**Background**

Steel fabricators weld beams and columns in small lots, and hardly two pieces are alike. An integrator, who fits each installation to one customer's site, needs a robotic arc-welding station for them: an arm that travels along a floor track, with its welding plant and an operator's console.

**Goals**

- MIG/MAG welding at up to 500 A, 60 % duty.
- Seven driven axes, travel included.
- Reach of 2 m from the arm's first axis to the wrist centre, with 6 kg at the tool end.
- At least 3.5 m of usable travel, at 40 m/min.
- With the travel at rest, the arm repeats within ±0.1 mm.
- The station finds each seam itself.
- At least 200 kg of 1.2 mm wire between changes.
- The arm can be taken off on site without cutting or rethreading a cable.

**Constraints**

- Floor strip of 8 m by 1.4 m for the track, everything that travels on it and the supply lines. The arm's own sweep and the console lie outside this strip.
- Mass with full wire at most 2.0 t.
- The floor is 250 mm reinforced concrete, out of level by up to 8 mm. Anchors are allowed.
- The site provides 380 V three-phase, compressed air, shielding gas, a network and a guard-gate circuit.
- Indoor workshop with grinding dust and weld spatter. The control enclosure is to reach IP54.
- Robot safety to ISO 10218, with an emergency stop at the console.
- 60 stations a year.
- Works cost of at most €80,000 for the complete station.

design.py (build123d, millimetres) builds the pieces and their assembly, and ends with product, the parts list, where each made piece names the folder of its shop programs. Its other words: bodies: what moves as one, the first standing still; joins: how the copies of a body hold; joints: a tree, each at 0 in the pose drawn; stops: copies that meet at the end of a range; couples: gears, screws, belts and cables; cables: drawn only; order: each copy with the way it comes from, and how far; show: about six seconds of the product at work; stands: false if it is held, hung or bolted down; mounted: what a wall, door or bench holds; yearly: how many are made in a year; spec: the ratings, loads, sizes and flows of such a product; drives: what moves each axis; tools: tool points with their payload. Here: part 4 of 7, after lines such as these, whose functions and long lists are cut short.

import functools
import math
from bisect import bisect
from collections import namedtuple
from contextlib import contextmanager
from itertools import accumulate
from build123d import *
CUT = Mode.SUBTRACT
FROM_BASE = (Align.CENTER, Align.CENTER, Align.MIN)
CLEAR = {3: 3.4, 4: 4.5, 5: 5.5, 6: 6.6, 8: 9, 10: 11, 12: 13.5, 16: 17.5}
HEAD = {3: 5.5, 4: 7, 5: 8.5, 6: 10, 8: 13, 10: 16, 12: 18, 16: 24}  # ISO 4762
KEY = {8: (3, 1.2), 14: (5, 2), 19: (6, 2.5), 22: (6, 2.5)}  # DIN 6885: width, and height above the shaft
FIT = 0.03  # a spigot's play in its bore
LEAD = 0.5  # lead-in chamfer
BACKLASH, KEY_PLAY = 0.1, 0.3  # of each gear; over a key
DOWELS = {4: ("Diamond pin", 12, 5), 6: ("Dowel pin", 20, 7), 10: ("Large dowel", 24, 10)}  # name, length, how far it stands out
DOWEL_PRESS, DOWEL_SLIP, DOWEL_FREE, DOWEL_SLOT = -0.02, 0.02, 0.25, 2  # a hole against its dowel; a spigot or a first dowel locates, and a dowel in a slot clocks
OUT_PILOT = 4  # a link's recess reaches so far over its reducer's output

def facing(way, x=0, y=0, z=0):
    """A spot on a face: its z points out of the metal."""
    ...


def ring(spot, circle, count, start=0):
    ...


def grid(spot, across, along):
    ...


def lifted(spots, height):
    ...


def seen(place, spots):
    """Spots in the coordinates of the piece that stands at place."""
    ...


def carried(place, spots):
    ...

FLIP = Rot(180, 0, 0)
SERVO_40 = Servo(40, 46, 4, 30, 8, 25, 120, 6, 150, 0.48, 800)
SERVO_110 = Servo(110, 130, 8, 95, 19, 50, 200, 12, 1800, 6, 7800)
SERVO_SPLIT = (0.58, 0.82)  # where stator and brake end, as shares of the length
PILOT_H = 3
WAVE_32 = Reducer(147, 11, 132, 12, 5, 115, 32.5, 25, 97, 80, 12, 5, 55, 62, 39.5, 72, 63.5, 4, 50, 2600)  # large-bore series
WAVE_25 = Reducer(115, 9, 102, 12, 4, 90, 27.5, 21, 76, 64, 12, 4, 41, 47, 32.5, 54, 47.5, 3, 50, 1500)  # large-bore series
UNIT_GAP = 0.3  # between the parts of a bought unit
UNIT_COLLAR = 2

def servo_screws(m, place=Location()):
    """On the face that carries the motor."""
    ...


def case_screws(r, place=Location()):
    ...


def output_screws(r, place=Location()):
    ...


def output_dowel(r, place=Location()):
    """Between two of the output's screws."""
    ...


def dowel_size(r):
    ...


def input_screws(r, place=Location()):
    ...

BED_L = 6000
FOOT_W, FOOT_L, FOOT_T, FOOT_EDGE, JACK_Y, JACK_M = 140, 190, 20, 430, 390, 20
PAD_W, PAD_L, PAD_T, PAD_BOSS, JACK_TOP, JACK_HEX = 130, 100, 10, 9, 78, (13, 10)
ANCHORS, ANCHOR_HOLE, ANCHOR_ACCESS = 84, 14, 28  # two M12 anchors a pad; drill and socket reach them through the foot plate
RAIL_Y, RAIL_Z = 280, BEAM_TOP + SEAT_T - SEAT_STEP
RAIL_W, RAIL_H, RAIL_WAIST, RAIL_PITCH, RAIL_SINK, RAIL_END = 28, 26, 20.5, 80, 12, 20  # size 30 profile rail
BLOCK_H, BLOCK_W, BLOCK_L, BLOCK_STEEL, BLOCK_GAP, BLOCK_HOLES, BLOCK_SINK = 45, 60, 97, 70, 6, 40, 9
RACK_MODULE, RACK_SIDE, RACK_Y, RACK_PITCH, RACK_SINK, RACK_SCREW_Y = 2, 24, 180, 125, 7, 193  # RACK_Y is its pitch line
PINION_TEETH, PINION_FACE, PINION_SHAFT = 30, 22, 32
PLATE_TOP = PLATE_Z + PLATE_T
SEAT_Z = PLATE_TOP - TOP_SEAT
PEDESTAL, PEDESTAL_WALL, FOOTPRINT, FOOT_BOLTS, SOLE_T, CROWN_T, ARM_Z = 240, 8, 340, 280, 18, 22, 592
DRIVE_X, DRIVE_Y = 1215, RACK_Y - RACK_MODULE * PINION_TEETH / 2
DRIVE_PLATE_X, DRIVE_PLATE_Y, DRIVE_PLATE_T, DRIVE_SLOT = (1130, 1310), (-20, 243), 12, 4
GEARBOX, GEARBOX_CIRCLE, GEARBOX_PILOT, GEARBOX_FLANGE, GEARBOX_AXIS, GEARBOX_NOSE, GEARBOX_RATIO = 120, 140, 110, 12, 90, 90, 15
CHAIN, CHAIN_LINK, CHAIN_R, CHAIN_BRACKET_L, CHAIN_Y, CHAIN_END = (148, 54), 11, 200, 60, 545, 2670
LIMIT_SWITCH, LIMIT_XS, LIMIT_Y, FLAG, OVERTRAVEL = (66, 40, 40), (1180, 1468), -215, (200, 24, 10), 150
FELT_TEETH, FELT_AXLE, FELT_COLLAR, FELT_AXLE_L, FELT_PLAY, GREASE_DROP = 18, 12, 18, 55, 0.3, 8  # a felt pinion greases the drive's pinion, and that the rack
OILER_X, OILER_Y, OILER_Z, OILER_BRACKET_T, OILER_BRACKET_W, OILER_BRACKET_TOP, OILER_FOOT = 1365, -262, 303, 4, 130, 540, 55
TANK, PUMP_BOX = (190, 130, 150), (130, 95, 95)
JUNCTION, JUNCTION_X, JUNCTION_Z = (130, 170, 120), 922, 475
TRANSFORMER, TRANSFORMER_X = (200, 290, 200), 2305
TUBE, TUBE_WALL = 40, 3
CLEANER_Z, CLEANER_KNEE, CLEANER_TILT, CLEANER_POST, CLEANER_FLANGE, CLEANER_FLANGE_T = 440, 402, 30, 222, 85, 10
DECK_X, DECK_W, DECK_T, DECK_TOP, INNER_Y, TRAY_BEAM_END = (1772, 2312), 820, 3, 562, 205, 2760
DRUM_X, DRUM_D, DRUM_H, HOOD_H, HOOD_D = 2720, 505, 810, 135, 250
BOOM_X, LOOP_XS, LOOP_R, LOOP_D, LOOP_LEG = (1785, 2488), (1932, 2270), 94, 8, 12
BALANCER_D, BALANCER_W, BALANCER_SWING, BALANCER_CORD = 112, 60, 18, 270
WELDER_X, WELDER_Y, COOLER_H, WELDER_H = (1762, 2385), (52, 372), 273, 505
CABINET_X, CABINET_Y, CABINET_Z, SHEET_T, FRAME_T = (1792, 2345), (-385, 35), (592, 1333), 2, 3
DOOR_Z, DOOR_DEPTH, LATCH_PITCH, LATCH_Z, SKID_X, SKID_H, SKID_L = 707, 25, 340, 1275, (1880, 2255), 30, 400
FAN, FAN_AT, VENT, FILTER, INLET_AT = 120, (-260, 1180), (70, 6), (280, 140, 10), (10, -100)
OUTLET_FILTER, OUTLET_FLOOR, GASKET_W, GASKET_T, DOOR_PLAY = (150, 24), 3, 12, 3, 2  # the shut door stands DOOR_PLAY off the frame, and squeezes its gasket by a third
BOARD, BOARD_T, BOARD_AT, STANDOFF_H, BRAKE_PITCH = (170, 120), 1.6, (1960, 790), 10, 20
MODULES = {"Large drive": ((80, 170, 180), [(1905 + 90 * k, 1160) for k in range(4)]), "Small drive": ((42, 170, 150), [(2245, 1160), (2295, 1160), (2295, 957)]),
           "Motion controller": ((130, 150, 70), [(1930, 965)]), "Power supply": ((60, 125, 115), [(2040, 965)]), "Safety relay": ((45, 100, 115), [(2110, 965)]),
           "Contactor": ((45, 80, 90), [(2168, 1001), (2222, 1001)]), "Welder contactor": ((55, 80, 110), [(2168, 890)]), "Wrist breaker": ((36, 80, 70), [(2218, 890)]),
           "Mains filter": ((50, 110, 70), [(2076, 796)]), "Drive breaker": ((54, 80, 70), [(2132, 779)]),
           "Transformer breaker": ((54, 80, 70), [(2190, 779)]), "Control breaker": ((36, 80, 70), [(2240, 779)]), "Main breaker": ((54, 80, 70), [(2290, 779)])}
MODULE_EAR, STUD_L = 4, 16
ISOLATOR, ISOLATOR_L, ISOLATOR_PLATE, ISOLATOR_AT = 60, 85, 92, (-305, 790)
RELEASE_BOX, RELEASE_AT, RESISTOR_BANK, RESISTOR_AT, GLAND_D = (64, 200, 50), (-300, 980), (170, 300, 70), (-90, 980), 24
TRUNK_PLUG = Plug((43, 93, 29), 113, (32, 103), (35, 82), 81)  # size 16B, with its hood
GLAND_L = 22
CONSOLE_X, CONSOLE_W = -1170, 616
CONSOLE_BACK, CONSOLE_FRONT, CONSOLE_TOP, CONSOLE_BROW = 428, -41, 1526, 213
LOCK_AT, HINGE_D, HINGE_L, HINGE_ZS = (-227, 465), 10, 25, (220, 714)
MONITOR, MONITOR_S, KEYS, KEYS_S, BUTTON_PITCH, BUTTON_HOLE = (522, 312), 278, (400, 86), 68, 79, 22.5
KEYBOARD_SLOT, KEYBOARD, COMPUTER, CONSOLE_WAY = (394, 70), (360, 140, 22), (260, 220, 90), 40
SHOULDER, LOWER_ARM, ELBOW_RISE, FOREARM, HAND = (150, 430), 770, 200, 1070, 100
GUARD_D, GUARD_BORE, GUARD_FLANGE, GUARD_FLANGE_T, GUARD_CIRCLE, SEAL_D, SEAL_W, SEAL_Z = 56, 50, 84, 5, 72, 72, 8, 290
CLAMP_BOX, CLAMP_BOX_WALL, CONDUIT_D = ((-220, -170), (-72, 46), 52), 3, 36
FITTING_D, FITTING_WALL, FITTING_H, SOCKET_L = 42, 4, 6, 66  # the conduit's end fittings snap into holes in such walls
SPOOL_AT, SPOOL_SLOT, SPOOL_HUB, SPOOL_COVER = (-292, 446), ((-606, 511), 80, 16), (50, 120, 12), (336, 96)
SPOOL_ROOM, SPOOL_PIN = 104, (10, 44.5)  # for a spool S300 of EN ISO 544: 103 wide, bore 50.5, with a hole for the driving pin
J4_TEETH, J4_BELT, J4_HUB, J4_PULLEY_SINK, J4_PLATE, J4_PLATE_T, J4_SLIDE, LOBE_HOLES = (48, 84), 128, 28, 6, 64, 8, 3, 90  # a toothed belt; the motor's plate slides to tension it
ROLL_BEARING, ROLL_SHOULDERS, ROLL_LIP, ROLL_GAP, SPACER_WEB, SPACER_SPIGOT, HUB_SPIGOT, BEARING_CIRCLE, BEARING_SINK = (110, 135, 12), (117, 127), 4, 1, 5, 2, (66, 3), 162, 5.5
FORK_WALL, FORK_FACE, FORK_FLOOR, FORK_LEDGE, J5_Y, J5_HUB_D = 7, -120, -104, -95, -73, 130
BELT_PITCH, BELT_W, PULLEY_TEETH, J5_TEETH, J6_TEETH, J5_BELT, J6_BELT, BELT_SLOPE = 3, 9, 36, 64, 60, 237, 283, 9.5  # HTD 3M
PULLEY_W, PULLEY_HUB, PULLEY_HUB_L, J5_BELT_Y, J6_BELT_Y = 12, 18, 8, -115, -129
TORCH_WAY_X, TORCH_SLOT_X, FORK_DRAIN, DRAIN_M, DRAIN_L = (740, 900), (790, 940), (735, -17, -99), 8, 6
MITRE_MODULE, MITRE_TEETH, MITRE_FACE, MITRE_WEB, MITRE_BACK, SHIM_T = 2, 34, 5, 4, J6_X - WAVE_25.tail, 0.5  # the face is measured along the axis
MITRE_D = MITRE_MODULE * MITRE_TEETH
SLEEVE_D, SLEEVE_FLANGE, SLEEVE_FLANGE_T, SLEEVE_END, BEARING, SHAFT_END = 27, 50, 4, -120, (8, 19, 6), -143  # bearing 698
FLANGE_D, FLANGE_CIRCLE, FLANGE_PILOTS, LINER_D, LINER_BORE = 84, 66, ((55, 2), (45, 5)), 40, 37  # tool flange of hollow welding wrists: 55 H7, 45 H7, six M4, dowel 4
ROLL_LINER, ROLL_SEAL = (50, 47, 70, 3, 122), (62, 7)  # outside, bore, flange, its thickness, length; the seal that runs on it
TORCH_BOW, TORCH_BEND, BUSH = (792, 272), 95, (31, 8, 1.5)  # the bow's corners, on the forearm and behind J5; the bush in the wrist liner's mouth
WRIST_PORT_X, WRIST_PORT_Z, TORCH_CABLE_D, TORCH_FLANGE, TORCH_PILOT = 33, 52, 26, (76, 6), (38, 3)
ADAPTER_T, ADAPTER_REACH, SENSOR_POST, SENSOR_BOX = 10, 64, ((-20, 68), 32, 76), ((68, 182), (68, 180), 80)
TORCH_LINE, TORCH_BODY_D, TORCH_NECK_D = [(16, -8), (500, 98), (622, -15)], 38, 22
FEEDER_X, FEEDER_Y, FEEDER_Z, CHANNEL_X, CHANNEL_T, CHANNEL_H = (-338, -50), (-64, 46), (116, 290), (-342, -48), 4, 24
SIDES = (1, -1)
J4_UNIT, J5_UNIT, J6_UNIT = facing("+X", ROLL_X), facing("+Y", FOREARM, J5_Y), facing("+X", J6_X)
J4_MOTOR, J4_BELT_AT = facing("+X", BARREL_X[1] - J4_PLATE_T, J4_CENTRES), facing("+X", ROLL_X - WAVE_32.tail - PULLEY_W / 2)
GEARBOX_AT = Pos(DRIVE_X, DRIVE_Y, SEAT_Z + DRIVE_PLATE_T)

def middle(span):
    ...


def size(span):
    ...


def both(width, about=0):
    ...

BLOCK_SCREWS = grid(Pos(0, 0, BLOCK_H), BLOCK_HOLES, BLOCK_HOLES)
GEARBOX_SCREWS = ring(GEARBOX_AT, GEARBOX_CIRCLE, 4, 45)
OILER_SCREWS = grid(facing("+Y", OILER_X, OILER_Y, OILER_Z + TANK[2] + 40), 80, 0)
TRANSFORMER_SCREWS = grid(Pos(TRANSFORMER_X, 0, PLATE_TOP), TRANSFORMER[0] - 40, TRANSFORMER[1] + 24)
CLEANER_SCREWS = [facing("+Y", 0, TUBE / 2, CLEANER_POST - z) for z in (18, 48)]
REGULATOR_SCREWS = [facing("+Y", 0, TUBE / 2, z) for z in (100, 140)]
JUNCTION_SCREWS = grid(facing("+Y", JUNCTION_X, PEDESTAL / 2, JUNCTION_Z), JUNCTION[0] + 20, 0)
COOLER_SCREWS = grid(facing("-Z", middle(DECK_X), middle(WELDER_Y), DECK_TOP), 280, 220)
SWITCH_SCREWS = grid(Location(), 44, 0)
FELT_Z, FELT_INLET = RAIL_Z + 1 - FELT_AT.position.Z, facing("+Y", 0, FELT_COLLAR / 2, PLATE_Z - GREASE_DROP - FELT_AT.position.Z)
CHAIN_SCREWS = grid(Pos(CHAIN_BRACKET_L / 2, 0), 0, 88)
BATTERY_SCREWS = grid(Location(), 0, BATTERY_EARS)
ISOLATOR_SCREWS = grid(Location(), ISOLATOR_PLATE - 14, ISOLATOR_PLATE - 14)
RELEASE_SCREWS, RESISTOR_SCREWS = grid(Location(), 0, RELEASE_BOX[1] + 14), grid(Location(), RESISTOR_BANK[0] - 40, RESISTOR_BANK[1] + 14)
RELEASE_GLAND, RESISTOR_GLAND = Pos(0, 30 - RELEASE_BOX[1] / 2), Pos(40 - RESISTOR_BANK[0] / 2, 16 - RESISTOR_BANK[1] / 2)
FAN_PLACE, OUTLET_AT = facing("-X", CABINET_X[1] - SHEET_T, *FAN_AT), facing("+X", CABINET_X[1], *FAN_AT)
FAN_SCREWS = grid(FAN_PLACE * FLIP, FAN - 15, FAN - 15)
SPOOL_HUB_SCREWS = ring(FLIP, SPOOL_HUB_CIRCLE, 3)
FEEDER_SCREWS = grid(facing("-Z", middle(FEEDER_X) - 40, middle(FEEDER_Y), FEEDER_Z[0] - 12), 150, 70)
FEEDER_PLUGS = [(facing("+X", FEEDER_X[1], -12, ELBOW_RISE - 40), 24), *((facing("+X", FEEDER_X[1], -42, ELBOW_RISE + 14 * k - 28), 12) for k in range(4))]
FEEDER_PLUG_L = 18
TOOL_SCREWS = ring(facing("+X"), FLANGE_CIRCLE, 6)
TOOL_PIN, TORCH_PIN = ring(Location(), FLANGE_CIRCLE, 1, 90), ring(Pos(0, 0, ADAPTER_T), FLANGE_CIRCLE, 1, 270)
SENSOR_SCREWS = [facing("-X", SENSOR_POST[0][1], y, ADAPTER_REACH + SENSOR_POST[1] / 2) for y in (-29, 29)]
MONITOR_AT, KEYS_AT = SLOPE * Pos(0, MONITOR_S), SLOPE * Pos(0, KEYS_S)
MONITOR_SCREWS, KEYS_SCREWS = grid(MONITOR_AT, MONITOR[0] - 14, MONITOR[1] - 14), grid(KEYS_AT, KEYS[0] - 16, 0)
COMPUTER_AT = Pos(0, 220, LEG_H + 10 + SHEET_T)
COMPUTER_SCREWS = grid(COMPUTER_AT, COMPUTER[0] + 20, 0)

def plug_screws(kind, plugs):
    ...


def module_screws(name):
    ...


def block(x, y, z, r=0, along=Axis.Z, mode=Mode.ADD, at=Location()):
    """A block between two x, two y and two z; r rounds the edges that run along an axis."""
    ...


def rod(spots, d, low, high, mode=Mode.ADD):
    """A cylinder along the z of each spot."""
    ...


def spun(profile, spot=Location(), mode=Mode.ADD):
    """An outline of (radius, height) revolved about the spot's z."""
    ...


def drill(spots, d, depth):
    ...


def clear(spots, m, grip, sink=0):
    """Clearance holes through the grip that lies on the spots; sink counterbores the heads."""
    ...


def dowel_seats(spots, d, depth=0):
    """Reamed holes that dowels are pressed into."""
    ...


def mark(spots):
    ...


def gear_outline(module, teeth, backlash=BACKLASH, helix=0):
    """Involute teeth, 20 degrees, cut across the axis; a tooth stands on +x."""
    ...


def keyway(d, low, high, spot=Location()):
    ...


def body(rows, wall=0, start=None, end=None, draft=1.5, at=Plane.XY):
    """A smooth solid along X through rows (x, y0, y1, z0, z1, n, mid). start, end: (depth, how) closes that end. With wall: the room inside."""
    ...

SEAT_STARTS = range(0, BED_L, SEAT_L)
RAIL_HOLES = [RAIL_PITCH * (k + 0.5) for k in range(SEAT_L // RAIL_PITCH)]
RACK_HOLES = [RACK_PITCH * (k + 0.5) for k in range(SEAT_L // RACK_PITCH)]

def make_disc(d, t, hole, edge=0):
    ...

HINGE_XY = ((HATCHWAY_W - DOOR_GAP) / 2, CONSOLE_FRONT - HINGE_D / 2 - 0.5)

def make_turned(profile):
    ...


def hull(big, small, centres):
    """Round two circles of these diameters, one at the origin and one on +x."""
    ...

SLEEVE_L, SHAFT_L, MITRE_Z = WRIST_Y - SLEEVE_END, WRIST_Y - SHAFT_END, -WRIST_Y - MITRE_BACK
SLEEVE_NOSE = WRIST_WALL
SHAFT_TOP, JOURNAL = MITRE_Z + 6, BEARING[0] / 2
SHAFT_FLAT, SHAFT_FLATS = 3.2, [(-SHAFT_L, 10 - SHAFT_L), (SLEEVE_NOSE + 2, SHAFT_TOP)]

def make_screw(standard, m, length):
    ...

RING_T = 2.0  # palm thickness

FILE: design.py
def make_bearing_ring(outer):
    bore_d, outside, width = BEARING
    return make_disc(outside, width, 11.9) if outer else make_disc(11.5, width, bore_d)


def make_roller_ring(outer):
    """Its rollers and seals are not drawn."""
    bore_d, outside, width = ROLL_BEARING
    pitch = (bore_d + outside) / 2
    return make_disc(outside, width, pitch + UNIT_GAP) if outer else make_disc(pitch - UNIT_GAP, width, bore_d)


def make_standoff():
    with BuildPart() as post:
        with BuildSketch():
            RegularPolygon(2.75, 6, major_radius=False)
        extrude(amount=STANDOFF_H)
        rod(Location(), 3, -6, 0)
        drill(Pos(0, 0, STANDOFF_H), 3, 7)
    return post.part


JACK_END = [(0, 4), (9, 4), (9, PAD_T), (6, PAD_T + 3), (6, PAD_T + PAD_BOSS)]  # the spindle turns in its pad


def make_levelling_foot():
    with BuildPart() as foot:
        block(both(PAD_W), both(PAD_L), (0, PAD_T), 15)
        spun([(0, PAD_T), (18, PAD_T), (13, PAD_T + PAD_BOSS), (0, PAD_T + PAD_BOSS)])
        spun([*((r + 0.1 * bool(r), z) for r, z in JACK_END), (0, PAD_T + PAD_BOSS)], mode=CUT)
        rod(grid(Location(), ANCHORS, 0), ANCHOR_HOLE, 0, PAD_T, CUT)
    return foot.part


def make_jack_screw():
    flats, height = JACK_HEX
    with BuildPart() as spindle:
        spun([*JACK_END, (JACK_M / 2, PAD_T + PAD_BOSS + 1), (JACK_M / 2, JACK_TOP - height), (0, JACK_TOP - height)])
        with BuildSketch(Plane.XY.offset(JACK_TOP - height)):
            RegularPolygon(flats / 2, 6, major_radius=False)
        extrude(amount=height)
    return spindle.part


def make_buffer(d, length, m, stud):
    return make_turned([(0, -stud), (m / 2, -stud), (m / 2, 0), (d / 2, 0), (d / 2, length - 3), (d / 2 - 3, length), (0, length)])


def rail_section(play=0):
    w, n, h = RAIL_W / 2 + play, RAIL_WAIST / 2 + play, RAIL_H
    half = [(w, -play), (w, h * 0.45), (n, h * 0.58), (n, h * 0.68), (w, h * 0.8), (w, h * 0.95 + play), (w - h * 0.05, h + play)]
    return Plane.YZ * Face(Wire.make_polygon([*half, *[(-y, z) for y, z in half[::-1]]]))


def make_rail():
    with BuildPart() as rail:
        extrude(Pos(RAIL_END, 0) * rail_section(), BED_L - 2 * RAIL_END, dir=(1, 0, 0))
        clear([Pos(x0 + x, 0) for x0 in SEAT_STARTS for x in RAIL_HOLES], 8, RAIL_H, RAIL_SINK)
    return rail.part


def make_rail_block():
    with BuildPart() as runner:
        block(both(BLOCK_STEEL), both(BLOCK_W), (BLOCK_GAP, BLOCK_H))
        block(both(BLOCK_L), both(BLOCK_W - 2), (BLOCK_GAP, BLOCK_H - 2))
        extrude(rail_section(0.15), BLOCK_L, both=True, mode=CUT)
        drill(BLOCK_SCREWS, 8, 10)
    return runner.part


def make_chain_bracket():
    """The chain's links hinge on it at x = 0; its comb takes the cables' ties."""
    w, h = CHAIN
    with BuildPart() as bracket:
        block((0, CHAIN_BRACKET_L), both(w), (0, 4))
        for s in SIDES:
            block((0, 20), both(CHAIN_LINK, s * (w - CHAIN_LINK) / 2), (0, h))
        with Locations((CHAIN_BRACKET_L, 0, 0)):
            with GridLocations(0, 10, 1, 8):
                Box(24, 4, 8, mode=CUT)
        rod(CHAIN_SCREWS, 8, 0, 4, CUT)
    return bracket.part


def make_limit_switch():
    """It hangs under z = 0, and senses downward."""
    length, w, h = LIMIT_SWITCH
    with BuildPart() as switch:
        block(both(length), both(w), (-h, 0), 3)
        drill(SWITCH_SCREWS, 6, 12)
    return switch.part


def make_rack():
    """Its pitch line is y = 0; a gap lies at the pinion."""
    step, flank, m = math.pi * RACK_MODULE, math.tan(math.radians(20)), RACK_MODULE
    gaps = [DRIVE_X + k * step for k in range(math.ceil((RAIL_END + step - DRIVE_X) / step), int((BED_L - RAIL_END - step - DRIVE_X) / step))]
    teeth = [(x + s * (step / 4 + 0.1 - y * flank), y) for x in gaps for s, y in ((-1, -m), (-1, 1.25 * m), (1, 1.25 * m), (1, -m))]
    with BuildPart() as rack:
        block((RAIL_END, BED_L - RAIL_END), (2 * m, RACK_SIDE - m), (0, RACK_SIDE))
        clear([Pos(x0 + x, RACK_SCREW_Y - RACK_Y) for x0 in SEAT_STARTS for x in RACK_HOLES], 6, RACK_SIDE, RACK_SINK)
        outline = [(RAIL_END + 1, -m), *teeth, (BED_L - RAIL_END - 1, -m), (BED_L - RAIL_END - 1, 3 * m), (RAIL_END + 1, 3 * m)]
        extrude(Pos(0, 0, LEAD) * Face(Wire.make_polygon(outline)), RACK_SIDE - 2 * LEAD, dir=(0, 0, 1), clean=False)
    return rack.part


def make_rack_pinion():
    with BuildPart() as pinion:
        extrude(gear_outline(RACK_MODULE, PINION_TEETH, 0.2), PINION_FACE)
        rod(Location(), PINION_SHAFT, 4, PINION_FACE, CUT)
        block((0, PINION_SHAFT / 2 + 3.3), both(10), (4, PINION_FACE), mode=CUT)
        rod(Location(), CLEAR[12], 0, 4, CUT)
    return pinion.part


def make_felt_pinion():
    with BuildPart() as pinion:
        extrude(gear_outline(RACK_MODULE, FELT_TEETH), PINION_FACE)
        rod(Location(), FELT_AXLE + 0.1, 0, PINION_FACE, CUT)
    return pinion.part


def make_felt_axle():
    """The grease runs down its bore, and out into the felt."""
    r, collar, low, high = FELT_AXLE / 2, FELT_COLLAR / 2, FELT_Z - FELT_PLAY, FELT_Z + PINION_FACE + FELT_PLAY
    with BuildPart() as axle:
        spun([(0, 0), (collar, 0), (collar, low), (r, low), (r, high), (collar, high), (collar, FELT_AXLE_L), (0, FELT_AXLE_L)])
        drill(FELT_INLET, 4, collar + 2)
        rod(Location(), 3, low + 4, FELT_INLET.position.Z, CUT)
        rod(facing("+X", z=middle((low, high))), 2, -r, r, CUT)
        drill(FLIP, 6, 13)
    return axle.part


PINION_DROP = SEAT_Z + DRIVE_PLATE_T - RAIL_Z - 1
GEARBOX_INPUT = facing("+Y", 0, GEARBOX_NOSE, GEARBOX_AXIS)


def make_gearbox_case():
    with BuildPart() as case:
        block(both(GEARBOX), both(GEARBOX), (0, GEARBOX_FLANGE), 8)
        rod(Location(), GEARBOX_PILOT, -24, GEARBOX_AXIS)
        block(both(84), both(100), (GEARBOX_AXIS - 30, GEARBOX_AXIS + 60), 10, None)
        block(both(GEARBOX + 14), (-40, 30), (GEARBOX_AXIS + 2, GEARBOX_AXIS + 50), 8, None)
        rod(GEARBOX_INPUT, 90, -50, -20)
        block(both(SERVO_110.side), both(SERVO_110.side), (-24, 0), 8, at=GEARBOX_INPUT)
        rod(Location(), PINION_SHAFT + 8.4, -24, GEARBOX_AXIS + 10, CUT)
        drill(GEARBOX_INPUT, SERVO_110.pilot + FIT, PILOT_H + 1)
        drill(GEARBOX_INPUT, 30, GEARBOX_NOSE)
        rod(GEARBOX_INPUT, 40.4, -GEARBOX_NOSE, -PILOT_H - 2.7, CUT)
        clear(seen(GEARBOX_AT, GEARBOX_SCREWS), 8, GEARBOX_FLANGE)
        drill(ring(GEARBOX_INPUT, SERVO_110.circle, 4, 45), 8, 16)
    return case.part


def make_gearbox_output():
    with BuildPart() as shaft:
        rod(Location(), PINION_SHAFT + 8, PINION_FACE - PINION_DROP, GEARBOX_AXIS + 9.7)
        rod(Location(), PINION_SHAFT, 4 - PINION_DROP, 0)
        block((0, PINION_SHAFT / 2 + 3), both(10), (5 - PINION_DROP, PINION_FACE - PINION_DROP))
        drill(facing("-Z", z=4 - PINION_DROP), 12, 26)
    return shaft.part


def make_gearbox_input():
    with BuildPart() as sleeve:
        rod(Location(), 40, PILOT_H + 3, GEARBOX_NOSE - 20.5)
        rod(Location(), SERVO_110.shaft, 0, SERVO_110.stub + 2, CUT)
        keyway(SERVO_110.shaft, 0, SERVO_110.stub + 2)
    return sleeve.part


# ---------------------------------------------------------------- servo motors: flange on z = 0, shaft up, plugs on +x
def servo_ends(m):
    return [-m.length * share for share in SERVO_SPLIT]


def servo_body(m, low, high, ribs=False):
    with BuildSketch(Plane.XY.offset(low)) as outline:
        Rectangle(m.side, m.side)
        chamfer(outline.vertices(), m.side * 0.14)
        with PolarLocations(m.circle / 2, 4, 45):
            Circle(HEAD[m.screw] / 2 + 1.5, mode=CUT)
        if ribs:
            with PolarLocations(m.side / 2, 4):
                with GridLocations(0, m.side / 6, 1, 3):
                    Rectangle(m.side / 20, m.side / 20, mode=CUT)
    extrude(outline.sketch, high - low, dir=(0, 0, 1))


def servo_plugs(m):
    """Power and brake, then encoder."""
    out, (stator, brake) = m.side / 2 + m.side / 6, servo_ends(m)
    return facing("+X", out, 0, stator + m.side / 6), facing("+X", out - m.side / 8, 0, middle((brake, -m.length)))


def make_stator(m):
    end = servo_ends(m)[0]
    with BuildPart() as stator:
        block(both(m.side), both(m.side), (-m.flange, 0), m.side / 10)
        rod(Location(), m.pilot - FIT, 0, PILOT_H)
        servo_body(m, end, -m.flange, m.side >= 100)
        rod(servo_plugs(m)[0], m.side / 4, -m.side / 4, 0)
        rod(Location(), 0.5 * m.side + 1, end + 6, -m.flange - 6, CUT)
        rod(Location(), m.shaft + 0.1, end, PILOT_H, CUT)
        clear(servo_screws(m), m.screw, m.flange)
    return stator.part


def make_rotor(m):
    stator, brake = servo_ends(m)
    with BuildPart() as rotor:
        spun([(0, brake - 6), (m.shaft / 2, brake - 6), (m.shaft / 2, m.stub - LEAD), (m.shaft / 2 - LEAD, m.stub), (0, m.stub)])
        rod(Location(), 0.5 * m.side, stator + 6.2, -m.flange - 6.2)  # magnets
        rod(Location(), 0.62 * m.side, middle((stator, brake)) - 2, middle((stator, brake)) + 2)  # brake disc
        rod(Location(), 0.5 * m.side, brake - 8, brake - 6)  # code disc
        block((0, m.shaft / 2 + KEY[m.shaft][1]), both(KEY[m.shaft][0]), (m.stub * 0.36, m.stub - 1))
    return rotor.part


def make_brake(m):
    stator, end = servo_ends(m)
    with BuildPart() as brake:
        servo_body(m, end, stator, m.side >= 100)
        rod(Location(), 0.62 * m.side + 2, middle((stator, end)) - 2.3, middle((stator, end)) + 2.3, CUT)
        rod(Location(), m.shaft + 2, end, stator, CUT)
    return brake.part


def make_encoder(m):
    top = servo_ends(m)[1]
    with BuildPart() as encoder:
        rod(Location(), 0.76 * m.side, -m.length, top)
        fillet(encoder.edges().sort_by(Axis.Z)[0], m.side / 12)
        rod(servo_plugs(m)[1], m.side / 6, -m.side / 4, 0)
        rod(Location(), 0.5 * m.side + 2, top - 9, top, CUT)
    return encoder.part


# ---------------------------------------------------------------- reducers; their teeth and rollers are not drawn
def make_reducer_case(r):
    with BuildPart() as case:
        pilot, rim, nose = (r.body - FIT) / 2, r.od / 2, r.out - OUT_PILOT - 1
        spun([(r.shaft / 2 + UNIT_GAP, -r.depth), (pilot - 0.8, -r.depth), (pilot, 0.8 - r.depth), (pilot, 0), (rim, 0), (rim, r.flange - 1), (rim - 1, r.flange), (pilot, r.flange), (pilot, nose - 1), (pilot - 1, nose),
              (r.out_d / 2 + UNIT_GAP, nose), (r.out_d / 2 + UNIT_GAP, 2), (r.shaft / 2 + UNIT_GAP, 2)])
        clear(case_screws(r), r.screw, r.flange)
        mark([facing("+X", pilot, 0, nose - 3), facing("-X", -pilot, 0, nose - 3)])
    return case.part


def output_depth(r):
    return 1.5 * r.out_screw + 2


def input_depth(r):
    return 1.5 * r.in_screw + 1.5


def make_reducer_output(r):
    with BuildPart() as output:
        way = r.shaft / 2 + UNIT_GAP + (0 if r.in_circle else 3)
        top = [(r.bore / 2, r.out), (r.bore / 2, r.out - 2), (way, r.out - 2)] if r.in_circle else [(0, r.out), (0, r.out / 2), (way, r.out / 2)]
        spun([(way, 2 + UNIT_GAP), (r.out_d / 2, 2 + UNIT_GAP), (r.out_d / 2, r.out - LEAD), (r.out_d / 2 - LEAD, r.out), *top])
        if r.in_circle:
            rod(Location(), 2 * (way + UNIT_COLLAR), 2, 2 + UNIT_COLLAR + UNIT_GAP, CUT)
        drill(output_screws(r), r.out_screw, output_depth(r))
        if dowel_size(r) == 10:  # a dowel stands in a cycloidal output; a strain wave gear's takes the link's diamond pin
            dowel_seats(output_dowel(r), 10)
        else:
            drill(output_dowel(r), 4 + 2 * DOWEL_SLIP, DOWELS[4][2] + 2)
    return output.part


def make_reducer_input(r):
    with BuildPart() as shaft:
        if r.in_circle:
            rod(Location(), r.shaft, -r.tail, r.out - 2 - UNIT_GAP)
            rod(Location(), r.shaft + 2 * UNIT_COLLAR, 2 + UNIT_GAP, 2 + UNIT_COLLAR)
            rod(Location(), r.in_d, -r.tail, -r.depth - UNIT_GAP)
            rod(Location(), r.bore, -r.tail, r.out, CUT)
            drill(input_screws(r), r.in_screw, input_depth(r))
        else:
            rod(Location(), r.shaft, -r.tail, r.out / 2 - UNIT_GAP)
            rod(Location(), r.shaft + 6, 2 + UNIT_GAP, r.out / 2 - UNIT_GAP)  # input gear
            rod(Location(), r.bore, -r.tail, -10, CUT)
            keyway(r.bore, -r.tail, -10)
    return shaft.part


def pulley_r(teeth):
    return teeth * BELT_PITCH / (2 * math.pi) - 0.38


def pulley_rim(teeth):
    with BuildSketch(Plane.XY.offset(1 - PULLEY_W / 2)) as toothed:
        Circle(pulley_r(teeth))
        with PolarLocations(pulley_r(teeth) - 0.3, teeth):
            Circle(0.95, mode=CUT)
    extrude(toothed.sketch, PULLEY_W - 2)
    for s in SIDES:
        rod(Location(), 2 * pulley_r(teeth) + 4, s * (PULLEY_W / 2 - 1), s * PULLEY_W / 2)


PULLEY_SET_SCREW, J4_SET_SCREW = (facing("+Y", 0, hub / 2, (PULLEY_W + PULLEY_HUB_L) / 2) for hub in (PULLEY_HUB, J4_HUB))


def make_pulley(teeth, motor=SERVO_40, hub=PULLEY_HUB, set_screw=PULLEY_SET_SCREW):
    with BuildPart() as pulley:
        pulley_rim(teeth)
        rod(Location(), hub, 0, PULLEY_W / 2 + PULLEY_HUB_L)
        rod(Location(), motor.shaft, -PULLEY_W, 2 * PULLEY_W, CUT)
        keyway(motor.shaft, -PULLEY_W, 2 * PULLEY_W)
        drill(set_screw, 4, hub / 2)
    return pulley.part


def make_roll_pulley():
    """It is centred on the J4 reducer's input end, which enters from +z."""
    with BuildPart() as pulley:
        pulley_rim(J4_TEETH[1])
        rod(Location(), WAVE_32.in_d + 6, PULLEY_W / 2, PULLEY_W / 2 + 2)
        drill(Pos(0, 0, PULLEY_W / 2 + 2), WAVE_32.in_d + FIT, 2)
        rod(Location(), ROLL_LINER[0] + 3, -PULLEY_W, PULLEY_W, CUT)
        clear(seen(J4_BELT_AT, input_screws(WAVE_32, J4_UNIT)), WAVE_32.in_screw, PULLEY_W, J4_PULLEY_SINK)
    return pulley.part


HOLLOW_PULLEY_SEAT, HOLLOW_PULLEY_SINK, HOLLOW_PULLEY_SPIGOT = J5_BELT_Y - J5_Y + WAVE_25.tail, 8, 2


def make_hollow_pulley():
    """Its spigot centres it in the bore of the J5 reducer's input."""
    r, end = (WAVE_25.bore - FIT) / 2, HOLLOW_PULLEY_SEAT - HOLLOW_PULLEY_SPIGOT
    with BuildPart() as pulley:
        pulley_rim(J5_TEETH)
        rod(Location(), WAVE_25.in_d, HOLLOW_PULLEY_SEAT, 0)
        spun([(0, end), (r - LEAD, end), (r, end + LEAD), (r, HOLLOW_PULLEY_SEAT), (0, HOLLOW_PULLEY_SEAT)])
        rod(Location(), SLEEVE_D + 3, -PULLEY_W, PULLEY_W, CUT)
        clear(ring(Pos(0, 0, HOLLOW_PULLEY_SEAT), WAVE_25.in_circle, 6), 3, PULLEY_W / 2 - HOLLOW_PULLEY_SEAT, HOLLOW_PULLEY_SINK)
    return pulley.part


def make_belt(teeth, centres, small=PULLEY_TEETH):
    """Round a pulley of so many teeth at the origin and a small one on +x."""
    with BuildPart() as belt:
        for grow, mode in ((1.3, Mode.ADD), (0, CUT)):
            extrude(hull(2 * (pulley_r(teeth) + grow), 2 * (pulley_r(small) + grow), centres), BELT_W / 2, both=True, mode=mode)
    return belt.part


def mitre_point(height, share=1):
    """(radius, z) of a point so far above the pitch cone on the heel, drawn toward the apex to that share. The gear's back is z = 0."""
    step = height * math.sqrt(0.5)
    return share * (MITRE_D / 2 + step), MITRE_BACK - share * (MITRE_D / 2 - step)


def mitre_gap(share):
    """The section of a tooth gap on +x: the involute of the back cone, 20 degrees."""
    m, pitch = MITRE_MODULE, MITRE_D / 2 * math.sqrt(2)
    involute = lambda r: math.tan(a := math.acos(pitch * math.cos(math.radians(20)) / r)) - a
    flank = []
    for height in (-1.25 * m, -0.5 * m, 0.3 * m, 1.1 * m):
        half = (math.pi * m / 2 + BACKLASH / 2) / (2 * pitch) + involute(pitch + height) - involute(pitch)
        r, z = mitre_point((pitch + height) * math.cos(half) - pitch, share)
        flank.append((r, share * (pitch + height) * math.sin(half), z))
    return Wire.make_polygon([*flank, *((x, -y, z) for x, y, z in flank[::-1])])


def make_mitre_gear(hollow):
    """Its back is z = 0. The pinion has a gap on +x, and the wheel a tooth."""
    toe, root = 1 - 2 * MITRE_FACE / MITRE_D, -1.3 * MITRE_MODULE
    inner = mitre_point(root, toe)[0]
    rim = [(mitre_point(root)[0], 0), mitre_point(root), mitre_point(MITRE_MODULE), mitre_point(MITRE_MODULE, toe), mitre_point(root, toe), (inner, MITRE_WEB)]
    with BuildPart() as gear:
        if hollow:
            seat = (WAVE_25.in_d + FIT) / 2
            spun([(WAVE_25.bore / 2, 0), (seat, 0), (seat, -3), (rim[0][0], -3), *rim[1:], (WAVE_25.bore / 2, MITRE_WEB)])
            clear(ring(Location(), WAVE_25.in_circle, 6), 3, MITRE_WEB)
        else:
            hub, top = SLEEVE_NOSE + SHIM_T - MITRE_Z, SHAFT_TOP - MITRE_Z
            spun([(CLEAR[3] / 2, top + 3), (CLEAR[3] / 2, top + 0.3), (JOURNAL, top + 0.3), (JOURNAL, hub), (5.6, hub), (5.6, hub + 1), (9, hub + 1), (9, 0), *rim, (9, MITRE_WEB), (9, top + 3)])
            block((SHAFT_FLAT, 6), both(7), (hub + 2, top + 1))
        gap = Solid.make_loft([mitre_gap(1.02), mitre_gap(toe - 0.02)], ruled=True)
        add([Rot(0, 0, 360 * (k + hollow / 2) / MITRE_TEETH) * gap for k in range(MITRE_TEETH)], mode=CUT)
    return gear.part


# ---------------------------------------------------------------- welding plant
SEAM = 1.5  # between the panels of a bought unit


def make_torch():
    """Collision holder, long neck and nozzle; x runs out of the tool flange."""
    points = [Vector(a, 0, b) for a, b in TORCH_LINE]
    start, tip = (Location(Plane(a, x_dir=(0, 1, 0), z_dir=b - a)) for a, b in ((points[0], points[1]), (points[2], points[1])))
    with BuildPart() as torch:
        with BuildLine() as neck:
            FilletPolyline(*points, radius=60)
        with BuildSketch(Plane(start)):
            Circle(TORCH_NECK_D / 2)
        sweep(path=neck.wire())
        spun([(0, -4), (TORCH_BODY_D / 2, -4), (TORCH_BODY_D / 2, 20), (TORCH_BODY_D / 2 - 3, 22), (TORCH_BODY_D / 2 - 3, 96), (TORCH_BODY_D / 2, 98), (TORCH_BODY_D / 2, 112), (15, 116), (15, 168), (13, 170), (13, 205), (0, 205)], start)
        block(both(12), (-34, -10), (10, 175), 5, None, at=start)  # clamp arm
        block(both(18), (-42, -10), (150, 185), 4, None, at=start)
        spun([(0, -1), (9, -1), (13, 22), (13, 75), (0, 75)], tip)
        block((-10, ADAPTER_T), both(90), both(120), mode=CUT)
        rod(facing("+X", ADAPTER_T), TORCH_FLANGE[0], 0, TORCH_FLANGE[1])
        rod(facing("+X", ADAPTER_T), TORCH_PILOT[0] - FIT, -TORCH_PILOT[1], 0)
        rod(facing("+X", ADAPTER_T), TORCH_CABLE_D + 4, -TORCH_PILOT[1], 4, CUT)
        rod(carried(facing("+X"), TORCH_PIN), 4 + 2 * DOWEL_SLIP, 0, TORCH_FLANGE[1], CUT)
        drill(tip * FLIP * Pos(0, 0, 1), 14, 14)
        rod(tip, 1.2, -8, 14)  # wire
        clear(lifted(TOOL_SCREWS, ADAPTER_T), 4, TORCH_FLANGE[1])
    return torch.part


def make_scanner():
    x, z, w = SENSOR_BOX
    with BuildPart() as scanner:
        block(x, both(w), z, 4, None)
        for at, d in ((z[1] - 18, 22), (z[0] + 32, 34)):  # the laser's sheet passes 55 mm outside the torch's neck, and the camera looks 8 degrees outward at its line
            drill(facing("+X", x[1], 0, at), d, 3)
        rod(facing("-X", x[0], 0, z[1] - 55), 14, 0, 4)
        drill(SENSOR_SCREWS, 6, 14)
    return scanner.part


def make_feeder():
    x, y, z = FEEDER_X, FEEDER_Y, FEEDER_Z
    with BuildPart() as feeder:
        block(x, y, z, 14, None)
        door = x[1] - 14
        with BuildSketch(Plane(facing("-Y", door, y[0], z[0] + 32))) as window:  # on the feed rolls
            Rectangle(58, 96, align=(Align.MAX, Align.MIN))
            fillet(window.vertices().group_by(Axis.Y)[-1].sort_by(Axis.X)[0], 40)
        extrude(amount=-26, mode=CUT)
        rod(facing("+X", 0, y[0] + 22, ELBOW_RISE), 22, door - 60, door + 2)
        rod(facing("-Y", door - 16, y[0] + 6, ELBOW_RISE), 26, -22, 0)
        block(both(SEAM, door), (y[0], y[0] + SEAM), z, mode=CUT)  # edge of the door
        latch = facing("-Y", x[0] + 84, y[0], z[0] + 52)
        drill(latch, 32, 3)
        block(both(7), both(26), (-3, 0), 2, at=latch)
        for start in (40, 166):  # hinges of the door
            block((x[0] + start, x[0] + start + 60), both(30, middle(y)), (z[1] - 4, z[1] + 8), 5, Axis.Y)
        rod(facing("+X", x[1], 0, ELBOW_RISE), 44, -2, 40)  # Euro connector
        rod(facing("-X", x[0], 0, ELBOW_RISE), 16, -2, 4)
        for s in (-24, -2):
            rod(facing("+X", x[1], middle(y) + s, z[1] - 24), 12, -2, 3)
        rod(facing("+X", x[1], middle(y) - 13, z[0] + 18), 14, -4, 5)  # socket
        for plug, d in FEEDER_PLUGS:
            rod(plug, d, -2, FEEDER_PLUG_L)
        rod(FEEDER_SCREWS, 22, -14, 0)
        drill(FEEDER_SCREWS, 6, 10)
    return feeder.part

SPOOL_NUT_R, SPOOL_GROOVE_R, SPOOL_COVER_T = 34, 29, 2  # the cover sits in a groove of the hub's nut
SPOOL_NUT_Z = SPOOL_HUB[2] + SPOOL_ROOM + 2 * SPOOL_COVER_T


def make_spool_hub():
    (d, flange, t), low = SPOOL_HUB, SPOOL_NUT_Z - SPOOL_COVER_T
    with BuildPart() as hub:
        spun([(0, 0), (flange / 2, 0), (flange / 2, t), (d / 2, t), (d / 2, t + SPOOL_ROOM), (SPOOL_NUT_R, t + SPOOL_ROOM), (SPOOL_NUT_R, low), (SPOOL_GROOVE_R, low),
              (SPOOL_GROOVE_R, SPOOL_NUT_Z), (SPOOL_NUT_R, SPOOL_NUT_Z), (SPOOL_NUT_R, SPOOL_NUT_Z + 8), (SPOOL_NUT_R - 6, SPOOL_NUT_Z + 14), (0, SPOOL_NUT_Z + 14)])
        rod(Pos(0, SPOOL_PIN[1]), SPOOL_PIN[0] - 0.5, t, t + 14)
        drill(SPOOL_HUB_SCREWS, 8, 10)
    return hub.part


def make_spool_cover():
    r, w, hub = SPOOL_COVER[0] / 2, SPOOL_COVER[1], SPOOL_GROOVE_R
    top = SPOOL_NUT_Z
    seam = [(r, top - w / 2 - 2), (r + 2, top - w / 2 - 2), (r + 2, top - w / 2 + 2), (r, top - w / 2 + 2)]  # of its two shells
    return make_turned([(hub, top), (hub, top - SPOOL_COVER_T), (r - 6, top - SPOOL_COVER_T), (r - 2, top - 6), (r - 2, top - w), (r, top - w), *seam, (r, top - 5), (r - 5, top)])


def make_cleaner():
    """Valve box, nozzle clamp, reamer, wire cutter and chute; z runs up the post."""
    z = CLEANER_POST
    with BuildPart() as cleaner:
        block((-70, 62), (-85, 68), (z, z + 345), 8)
        block((-25, 66), (-90, -80), (z + 5, z + 128), 3, Axis.Y)  # valve covers
        block((-25, 66), (-90, SEAM - 90), both(SEAM, z + 53), mode=CUT)
        block((-32, 62), (-85, -81), (z + 156, z + 188), mode=CUT)
        block((-4, 30), (-92, -80), (z + 306, z + 323), 3, Axis.Y)
        block((-122, -66), (-84, -44), (z + 20, z + 292), 4)  # slide
        block((-100, -4), (-92, -80), (z + 290, z + 316), 3, Axis.Y)
        block((-150, -66), (-40, 66), (z + 120, z + 258), 6)  # air motor
        rod(Pos(-112, -10), 44, z + 40, z + 125)
        rod(Pos(-112, -10), 14, z + 250, z + 305)  # reamer
        block((-140, -66), (-70, 66), (z + 296, z + 340), 6)  # nozzle clamp
        rod(Pos(-112, -10), 28, z + 296, z + 340, CUT)
        block((-160, -112), (22, 70), (z + 300, z + 348), 5)  # wire cutter
        spun([(0, z + 338), (6, z + 338), (6, z + 360), (0, z + 382)], Pos(-82, -50))  # point for checking the tool centre
        with BuildSketch(Plane.XZ.offset(-66)):
            Polygon((-64, z + 30), (-112, z + 30), (-238, z + 22), (-208, z - 14), (-119, z - 110), (-64, z - 106), align=None)
        extrude(amount=150)
        block((-70, 20), (TUBE / 2, TUBE / 2 + 6), (z - 60, z + 2))
        clear(CLEANER_SCREWS, 8, 6)
    return cleaner.part


def make_regulator():
    with BuildPart() as unit:
        block((-12, 100), (TUBE / 2, TUBE / 2 + 6), (88, 152))
        block((24, 104), (-20, TUBE / 2 + 1), (72, 112), 4)
        block((24, 52), (-20, TUBE / 2 + 1), (50, 150), 4)
        spun([(0, -14), (8, -12), (16, 6), (16, 74), (0, 74)], Pos(84, 0))  # bowl
        spun([(0, 110), (12, 110), (12, 118), (19, 120), (19, 138), (12, 148), (0, 148)], Pos(98, 0))  # knob
        clear(REGULATOR_SCREWS, 6, 6)
    return unit.part


def make_lubricator():
    (w, d, h), (pw, pd, ph) = TANK, PUMP_BOX
    with BuildPart() as pump:
        block(both(w), (-d, 0), (0, h), 10)
        block(both(w + 12), (-d - 6, 0), (h - 6, h), 8)
        block(both(pw, -10), (-pd, 0), (h, h + ph), 6)
        drill(seen(Pos(OILER_X, OILER_Y, OILER_Z), OILER_SCREWS), 6, 10)
    return pump.part


def ears(spots, m, t, w=18):
    """Lugs through which a bought unit is screwed down."""
    with Locations(*spots):
        Box(w, w, t, align=FROM_BASE)
    clear(spots, m, t)


def make_junction_box():
    w, h, d = JUNCTION
    at = facing("+Y", JUNCTION_X, PEDESTAL / 2, JUNCTION_Z)
    with BuildPart() as box:
        block(both(w), both(h), (0, d), 6)
        block(both(w + 3), both(h + 3), (d - 16, d + 3), 7)
        ears(seen(at, JUNCTION_SCREWS), 6, 4, 26)
    return box.part


def make_transformer():
    w, d, h = TRANSFORMER
    with BuildPart() as case:
        block(both(w), both(d), (0, h), 6)
        for k in range(6):
            block((w / 2 - 2, w / 2), both(d - 80), both(6, 70 + 18 * k), mode=CUT)
        ears(seen(Pos(TRANSFORMER_X, 0, PLATE_TOP), TRANSFORMER_SCREWS), 8, 4, 28)
    return case.part


WELDER_AT = Pos(WELDER_X[0], middle(WELDER_Y), DECK_TOP)
WELDER_L, WELDER_W = size(WELDER_X), size(WELDER_Y)
LOUVRE_COLUMNS, LOUVRE_RIB, WELDER_SEAMS = 6, 4, (86, WELDER_L - 74)


def louvres(width, low, high):
    """Rows of slots, between upright ribs."""
    with Locations(*[(0, 0, z) for z in range(low, high, 14)]):
        with GridLocations(0, width / LOUVRE_COLUMNS, 1, LOUVRE_COLUMNS):
            Box(24, width / LOUVRE_COLUMNS - LOUVRE_RIB, 7, mode=CUT)


def make_cooler():
    with BuildPart() as cooler:
        block((0, WELDER_L), both(WELDER_W), (0, COOLER_H), 20)
        chamfer(cooler.edges().group_by(Axis.Z)[-1], 5)
        block((0, 6), both(WELDER_W - 56), (104, COOLER_H - 22), 8, Axis.X, CUT)
        block((0, 16), both(44), (130, 220), 8, Axis.X, CUT)  # level glass
        block((0, 3), both(WELDER_W - 56), (46, 98), 3, Axis.X, CUT)
        louvres(WELDER_W - 64, 56, 96)
        block((0, WELDER_L), both(WELDER_W - 70), (0, 12), mode=CUT)  # between its feet
        block((70, WELDER_L - 70), both(WELDER_W - 70), (0, 12))
        drill(seen(WELDER_AT, COOLER_SCREWS), 8, 14)
    return cooler.part


def make_welder():
    h, w = WELDER_H, WELDER_W
    with BuildPart() as welder:
        with BuildSketch(Plane.XZ):
            Polygon((0, 0), (WELDER_L, 0), (WELDER_L, h - 30), (WELDER_L - 20, h), (40, h), (14, h - 50), (0, h - 170), align=None)
        extrude(amount=w / 2, both=True)
        fillet(welder.edges().filter_by(Plane.XZ).filter_by(lambda e: e.center().Z > 1), 20)
        for x in WELDER_SEAMS:  # between the moulded ends and the sheet cover
            block(both(SEAM, x), both(w), (0, h), mode=CUT)
            block(both(SEAM, x), both(w - 2 * SEAM), (0, h - SEAM), 20 - SEAM, Axis.X)
        for x in (62, WELDER_L - 50):  # handles
            with BuildPart():
                with BuildSketch(Plane.YZ.offset(x)):
                    with Locations((0, h - 20)):
                        Ellipse(w / 2 - 26, 82)
                        Ellipse(w / 2 - 66, 56, mode=CUT)
                extrude(amount=17, both=True)
        with BuildSketch(Plane.XZ):  # control panel
            Polygon((-1, h - 168), (12, h - 168), (34, h - 30), (-1, h - 30), align=None)
        extrude(amount=w / 2 - 28, both=True, mode=CUT)
        rod(facing("-X", 28, -w / 2 + 56, h - 72), 28, -6, 16)
        block((0, 5), both(w - 56), (16, h - 190), 8, Axis.X, CUT)
        louvres(w - 64, 116, h - 200)
        block((-2, 14), both(40), (h - 222, h - 186), 4, Axis.X)
        block((0, 6), both(w - 50), both(6, 98))  # bar under the louvres
        block((-3, 10), both(w - 44), (h - 190, h - 170), 3, Axis.Y)  # sill of the control panel
        rod(facing("-X", 5, 100, 62), 44, -2, 14)  # welding socket
        rod(facing("-X", 5, 100, 62), 30, 0, 34)
        rod(facing("-X", 5, -118, 32), 16, -2, 10)  # knob
    return welder.part


def make_drum():
    r = DRUM_D / 2
    return make_turned([(0, 0), (r, 0), (r, DRUM_H), (HOOD_D / 2, DRUM_H + HOOD_H), (0, DRUM_H + HOOD_H)])


def make_balancer():
    """Its hook lies round the origin."""
    drop, eye = BALANCER_D / 2 + 6, LOOP_D / 2 + 0.04
    with BuildPart() as reel:
        rod(facing("+Y", -14, 0, -drop), BALANCER_D - 8, -BALANCER_W / 2, BALANCER_W / 2)
        fillet(reel.edges().filter_by(GeomType.CIRCLE), 14)
        block((-52, 26), both(BALANCER_W - 16), (-drop, -9), 8, None)
        rod(facing("+Y", -14, 0, -drop), 30, -BALANCER_W / 2 - 4, BALANCER_W / 2 + 4)
        spun([(0, -drop - 72), (5, -drop - 72), (16, -drop - 30), (0, -drop - 30)], Pos(22, 0))
        end = -drop - BALANCER_CORD
        rod(Pos(22, 0), 3, end - 44, -drop - 70)
        spun([(0, end - 14), (8, end - 8), (11, end + 4), (8, end + 12), (0, end + 12)], Pos(22, 0))
        with BuildSketch(Plane(Rot(0, BALANCER_SWING, 0) * Location(Plane.YZ))):  # snap hook
            Circle(eye + 2.5)
            with Locations((0, -eye - 6)):
                Rectangle(4, 10)
            Circle(eye, mode=CUT)
            with Locations((-eye, 0)):
                Rectangle(2 * eye + 2, LOOP_D - 0.7, mode=CUT)
        extrude(amount=2, both=True)
    return reel.part


# ---------------------------------------------------------------- electrics
def make_plug(kind):
    """The socket, shut by its cap or by the hood of its plug."""
    (w, length, h), top = kind.body, kind.top
    with BuildPart() as plug:
        block(both(w), both(kind.flange), (0, 4), 4)
        block(both(w - 2), both(length - 2), (0, h), 4)
        block(both(w), both(length), (h - 6, top), 6, None)
        block(both(kind.window[0] - 2), both(kind.window[1] - 2), (-14, 0), 3)
        if kind == TRUNK_PLUG:
            spun([(0, top - 1), (19, top - 1), (19, top + 8), (14, top + GLAND_L), (0, top + GLAND_L)])  # gland
        clear(plug_screws(kind, [Location()]), 4, 4)
    return plug.part


def make_isolator():
    """Its shrouded terminals lie inside the controller; the handle takes three padlocks."""
    with BuildPart() as switch:
        block(both(ISOLATOR), both(ISOLATOR), (-ISOLATOR_L, 0), 4)
        block(both(ISOLATOR_PLATE), both(ISOLATOR_PLATE), (0, MODULE_EAR), 6)
        rod(Location(), 64, MODULE_EAR, 20)
        block(both(14), both(62), (20, 38), 5)
        rod([facing("+X", 0, y, 29) for y in (-18, 0, 18)], 8, -7, 7, CUT)
        clear(ISOLATOR_SCREWS, 4, MODULE_EAR)
    return switch.part


def make_release_box():
    w, h, d = RELEASE_BOX
    with BuildPart() as box:
        block(both(w), both(h), (0, d), 6)
        buttons = [Pos(0, 22 * k - 82) for k in range(7)]  # one for each brake, sunk in its shroud
        rod(buttons, 20, d, d + 8)
        rod(buttons, 16, d + 4, d + 8, CUT)
        rod(Pos(0, h / 2 - 22), 28, d, d + 10)  # key switch
        rod(RELEASE_GLAND, GLAND_D, -8, 0)
        ears(RELEASE_SCREWS, 4, MODULE_EAR, 16)
    return box.part


def make_resistor_bank():
    w, h, d = RESISTOR_BANK
    with BuildPart() as bank:
        block(both(w), both(h), (0, d), 4)
        with Locations((0, 0, d)):
            with GridLocations(VENT[0] + 8, 20, 2, 13):
                Box(*VENT, 6, mode=CUT)
        rod(RESISTOR_GLAND, GLAND_D, -8, 0)
        ears(RESISTOR_SCREWS, 4, MODULE_EAR, 16)
    return bank.part


def make_conduit_fitting():
    """Its ribs catch in the conduit's, and its insert grips the cables; both are left out."""
    r, inside = FITTING_D / 2, CONDUIT_D / 2
    return make_turned([(inside, FITTING_H), (r + 3, FITTING_H), (r + 4, 0), (r, 0), (r, -FITTING_WALL), (r + 0.8, -FITTING_WALL), (r - 1, -FITTING_WALL - 4), (inside, -FITTING_WALL - 4)])


def make_harness_clamp():
    """A split rubber plug that grips each cable where the harness enters J1; its holes are drawn as one."""
    r = GUARD_BORE / 2 + 0.2
    return make_turned([(r - 4, -5), (r + 4, -5), (r + 4, 0), (r, 0), (r, 18), (r - 1, 20), (r - 4, 20)])


CLIP_T, CLIP_W, CLIP_BORE, CLIP_REACH, CLIP_H = 2, 12, 12, 15, 70


def make_cable_clip():
    """Its loop lies along z, and stands off toward +x."""
    loop = Pos(CLIP_REACH, 0, CLIP_H)
    with BuildPart() as clip:
        block((-6, 8), both(CLIP_W), (0, CLIP_T))
        block((6, 8), both(CLIP_W), (0, CLIP_H))
        rod(loop, CLIP_BORE + 2 * CLIP_T, -CLIP_W, 0)
        drill(loop, CLIP_BORE, CLIP_W)
        clear([Location()], 4, CLIP_T)
    return clip.part


def make_cable_bush():
    """Its bell mouth keeps the torch cable off the liner's edge."""
    (way, length, lip), r = BUSH, LINER_BORE / 2 + 0.04
    with BuildPart() as bush:
        spun([(way / 2, -length), (r - LEAD, -length), (r, LEAD - length), (r, 0), (LINER_D / 2 - LEAD, 0), (LINER_D / 2 - LEAD, lip), (way / 2, lip)])
        fillet(bush.edges().group_by(Axis.Z)[-1].sort_by(SortBy.RADIUS)[0], (LINER_BORE - way) / 2)
    return bush.part


def make_drain_plug():
    return make_screw("ISO4026", DRAIN_M, DRAIN_L)


def make_grommet(hole):
    r = hole / 2
    return make_turned([(0, 1), (r - 4, 1), (r - 3, 2), (r + 2, 2), (r + 2, 0), (r, 0), (r, -SHEET_T), (r + 0.8, -SHEET_T), (r - 1, -SHEET_T - 3), (0, -SHEET_T - 3)])


def make_edge_ring(hole, t):
    r = hole / 2
    return make_turned([(r - 4, 2.2), (r + 4, 2.2), (r + 4, 0), (r, 0), (r, -t), (r + 0.8, -t), (r - 1, -t - 2.2), (r - 4, -t - 2.2)])


def make_latch():
    with BuildPart() as latch:
        rod(Location(), 6, -DOOR_DEPTH - 8, 0)
        rod(Location(), 10, -DOOR_DEPTH, 0)
        block(both(80), both(18), (0, 10), 6)
    return latch.part


def make_module(name):
    w, h, d = MODULES[name][0]
    with BuildPart() as unit:
        block(both(w), both(h), (0, d), 2)
        for s in SIDES:  # terminals
            block(both(w - 12), both(14, s * (h / 2 - 14)), (d, d + 8))
        ears(module_screws(name), 4, MODULE_EAR, 16)
    return unit.part


def make_fan():
    with BuildPart() as fan:
        block(both(FAN), both(FAN), (0, 38), 6)
        rod(Location(), FAN - 8, 0, 38, CUT)
        rod(Location(), 46, 2, 36)
        with Locations(*[spot * Pos(0, 0, 19) * Rot(35, 0, 0) for spot in ring(Location(), 78, 7)]):
            Box(38, 26, 2)
        for d in range(FAN - 4, 30, -18):  # finger guard
            spun([(d / 2 - 1.6, 38), (d / 2, 38), (d / 2, 39.6), (d / 2 - 1.6, 39.6)])
        for turn in (45, -45):
            block(both(FAN), both(3), (37, 39), at=Rot(0, 0, turn))
        block(both(8), both(8), (35, 39))
        drill(seen(FAN_PLACE, FAN_SCREWS), 4, 10)
    return fan.part


def make_outlet_filter():
    """Its mat lies behind the louvres, and is left out."""
    side, t = OUTLET_FILTER
    with BuildPart() as grille:
        block(both(side), both(side), (0, t), 6)
        with GridLocations(0, 11, 1, 9):
            Box(VENT[0] + 14, VENT[1], 2 * t, mode=CUT)
        screws = seen(OUTLET_AT, lifted(FAN_SCREWS, SHEET_T))
        rod(screws, CLEAR[4], 0, t, CUT)
        rod(screws, 10, OUTLET_FLOOR, t, CUT)
    return grille.part


def make_battery():
    with BuildPart() as pack:
        block(both(30), both(44), (0, 32), 4)
        ears(BATTERY_SCREWS, 3, 2.5, 11)
    return pack.part


def make_monitor():
    w, h = MONITOR
    with BuildPart() as monitor:
        block(both(w), both(h), (0, 4), 5)
        block(both(w - 32), both(h - 32), (-45, 0), 4)
        block(both(w - 28), both(h - 28), (3, 4), mode=CUT)
        clear(seen(MONITOR_AT, MONITOR_SCREWS), 4, 4)
    return monitor.part


def make_button():
    return make_turned([(0, -40), (10, -40), (10, -14), (11, -14), (11, 0), (14, 0), (14, 3), (12, 5), (10, 5), (10, 8), (0, 9)])


def make_keyboard():
    w, d, h = KEYBOARD
    with BuildPart() as keyboard:
        block(both(w), both(d), (0, h - 5), 6)
        with Locations((0, 0, h - 5)):
            with GridLocations(22, 24, 15, 5):
                Box(18, 19, 5, align=FROM_BASE)
    return keyboard.part


def make_computer():
    w, d, h = COMPUTER
    with BuildPart() as computer:
        block(both(w), both(d), (0, h), 4)
        with Locations((0, 0, h)):
            with GridLocations(16, 0, 15, 1):
                Box(8, d, 24, mode=CUT)
        ears(seen(COMPUTER_AT, COMPUTER_SCREWS), 4, 3, 24)
    return computer.part


def make_handle():
    with BuildPart() as handle:
        block(both(27), both(68), (0, 9), 4)
        block(both(19), both(34), (2, 9), 3, mode=CUT)
        drill(grid(FLIP, 0, 50), 4, 7)
    return handle.part


DOOR_SWING = round(180 + 2 * math.degrees(math.atan2(CONSOLE_FRONT - HINGE_XY[1], CONSOLE_W / 2 - HINGE_XY[0]))) - 1  # the door meets the console's corner


def make_hinge(fixed):
    r = HINGE_D / 2
    with BuildPart() as hinge:
        if fixed:
            rod(Location(), HINGE_D, -HINGE_L, 0)
            rod(Location(), 5.9, 0, 18)
            block((2, 10), (r - 2, r + 0.5), (-HINGE_L, -5))
        else:
            rod(Location(), HINGE_D, 0, HINGE_L)
            block((-10, -2), (r - 2, r + 0.5), (5, HINGE_L))
            rod(Location(), 6, 0, 20, CUT)
    return hinge.part


# ---------------------------------------------------------------- the copies, in the order in which they go together
class Plan:
    """Keeps each copy's place and body, the joins, and the steps of assembly."""

    def __init__(self):
        self.places, self.bodies, self.joins, self.steps, self.screws = {}, {"bed": []}, [], [], {}
        self.body, self.frame = "bed", Location()

    def on(self, body, frame=None):
        """What follows belongs to this body, and is placed in this frame."""
        self.body, self.frame = body, self.frame if frame is None else frame

    def way(self, way):
        spot = self.frame * (facing(way) if isinstance(way, str) else way)
        return [round(v, 5) + 0.0 for v in Plane(spot).z_dir]

    def add(self, piece, places, body=None):
        known = self.places.setdefault(piece, [])
        places = places if isinstance(places, list) else [places]
        names = [f"{piece}-{len(known) + k + 1}" for k in range(len(places))]
        known += carried(self.frame, places)
        self.bodies.setdefault(body or self.body, []).extend(names)
        return names

    def step(self, names, way=None, travel=100):
        if isinstance(way, list):
            self.steps.append({"put": names, "path": [[v * length for v in self.way(w)] for w, length in way]})
        else:
            self.steps.append({"put": names, **({"from": self.way(way), "travel": travel} if way else {})})

    def put(self, piece, places, way=None, travel=100, join=None, to=(), body=None, singly=False):
        names = self.add(piece, places, body)
        for part in [[n] for n in names] if singly else [names]:
            self.step(part, way, travel)
        self.join(join, names, to)
        return names

    def join(self, how, names, to):
        self.joins += [[a, b, how] for a in names for b in to]

    def screw(self, m, length, spots, grip=0, standard="ISO4762", body=None, reach=0, singly=False):
        """Screws through the grip that lies on the spots."""
        piece = {"ISO4762": "Cap screw", "ISO7380": "Button screw", "ISO4026": "Set screw"}[standard] + f" M{m}x{length}"
        self.screws[piece] = (standard, m, length)
        return self.put(piece, lifted(spots, grip), spots[0], reach or length + m + 4, body=body, singly=singly)

    def clinch(self, m, spots, t, sheet):
        """Nuts pressed into the back of the sheet that the spots lie on."""
        self.put(f"Clinch nut M{m}", [spot * Pos(0, 0, -t) * FLIP for spot in spots], spots[0] * FLIP, 12, "press", sheet)

    def pin(self, d, spots, into, body=None):
        """Dowels pressed into the face that the spots lie on."""
        piece, length, out = DOWELS[d]
        self.put(piece, lifted(spots, out - length), spots[0], length + 4, "press", into, body)

    def earth(self, spots, stud=True):
        """A ring terminal, under a locking nut or a screw of its own."""
        self.put("Ring terminal", spots, spots[0], 30)
        if stud:
            self.put("Locking nut", lifted(spots, RING_T), spots[0], 30)
        else:
            self.screw(6, 12, spots, RING_T)

    @contextmanager
    def group(self, name, way=None, travel=100):
        """Built aside, then put in as one."""
        outer, self.steps = self.steps, []
        frame = self.frame
        yield
        outer.append({"group": name, "steps": self.steps})
        self.steps, self.frame = outer, frame
        self.step(["@" + name], way, travel)

    def reducer(self, name, at, case, output, shaft, way=None, travel=100, turned=0):
        parts = [self.add(f"{name} {part}", at * Rot(0, 0, turn), body)[0] for part, body, turn in (("case", case, 0), ("output", output, turned), ("input", shaft, 0))]
        self.step(parts, way, travel)
        return parts

    def servo(self, m, at, rotor, way=None, turned=0):
        parts = [self.add(f"Servo {m.watts} W {part}", at)[0] for part in ("stator", "brake", "encoder")]
        parts += self.add(f"Servo {m.watts} W rotor", at * Rot(0, 0, turned), rotor)
        self.step(parts, way, m.stub + 30)
        return [parts[0], parts[-1]]


# Screws are class 10.9 and go in with thread locker, which also seals their holes. The faces round the gear rooms take liquid gasket.
# On plastics they are only snug: 0.2 N m for M3, 0.4 for M4, 0.6 for M5, 2 for M6.
plan = Plan()
TURN = {1: Location(), -1: Rot(0, 0, 180)}
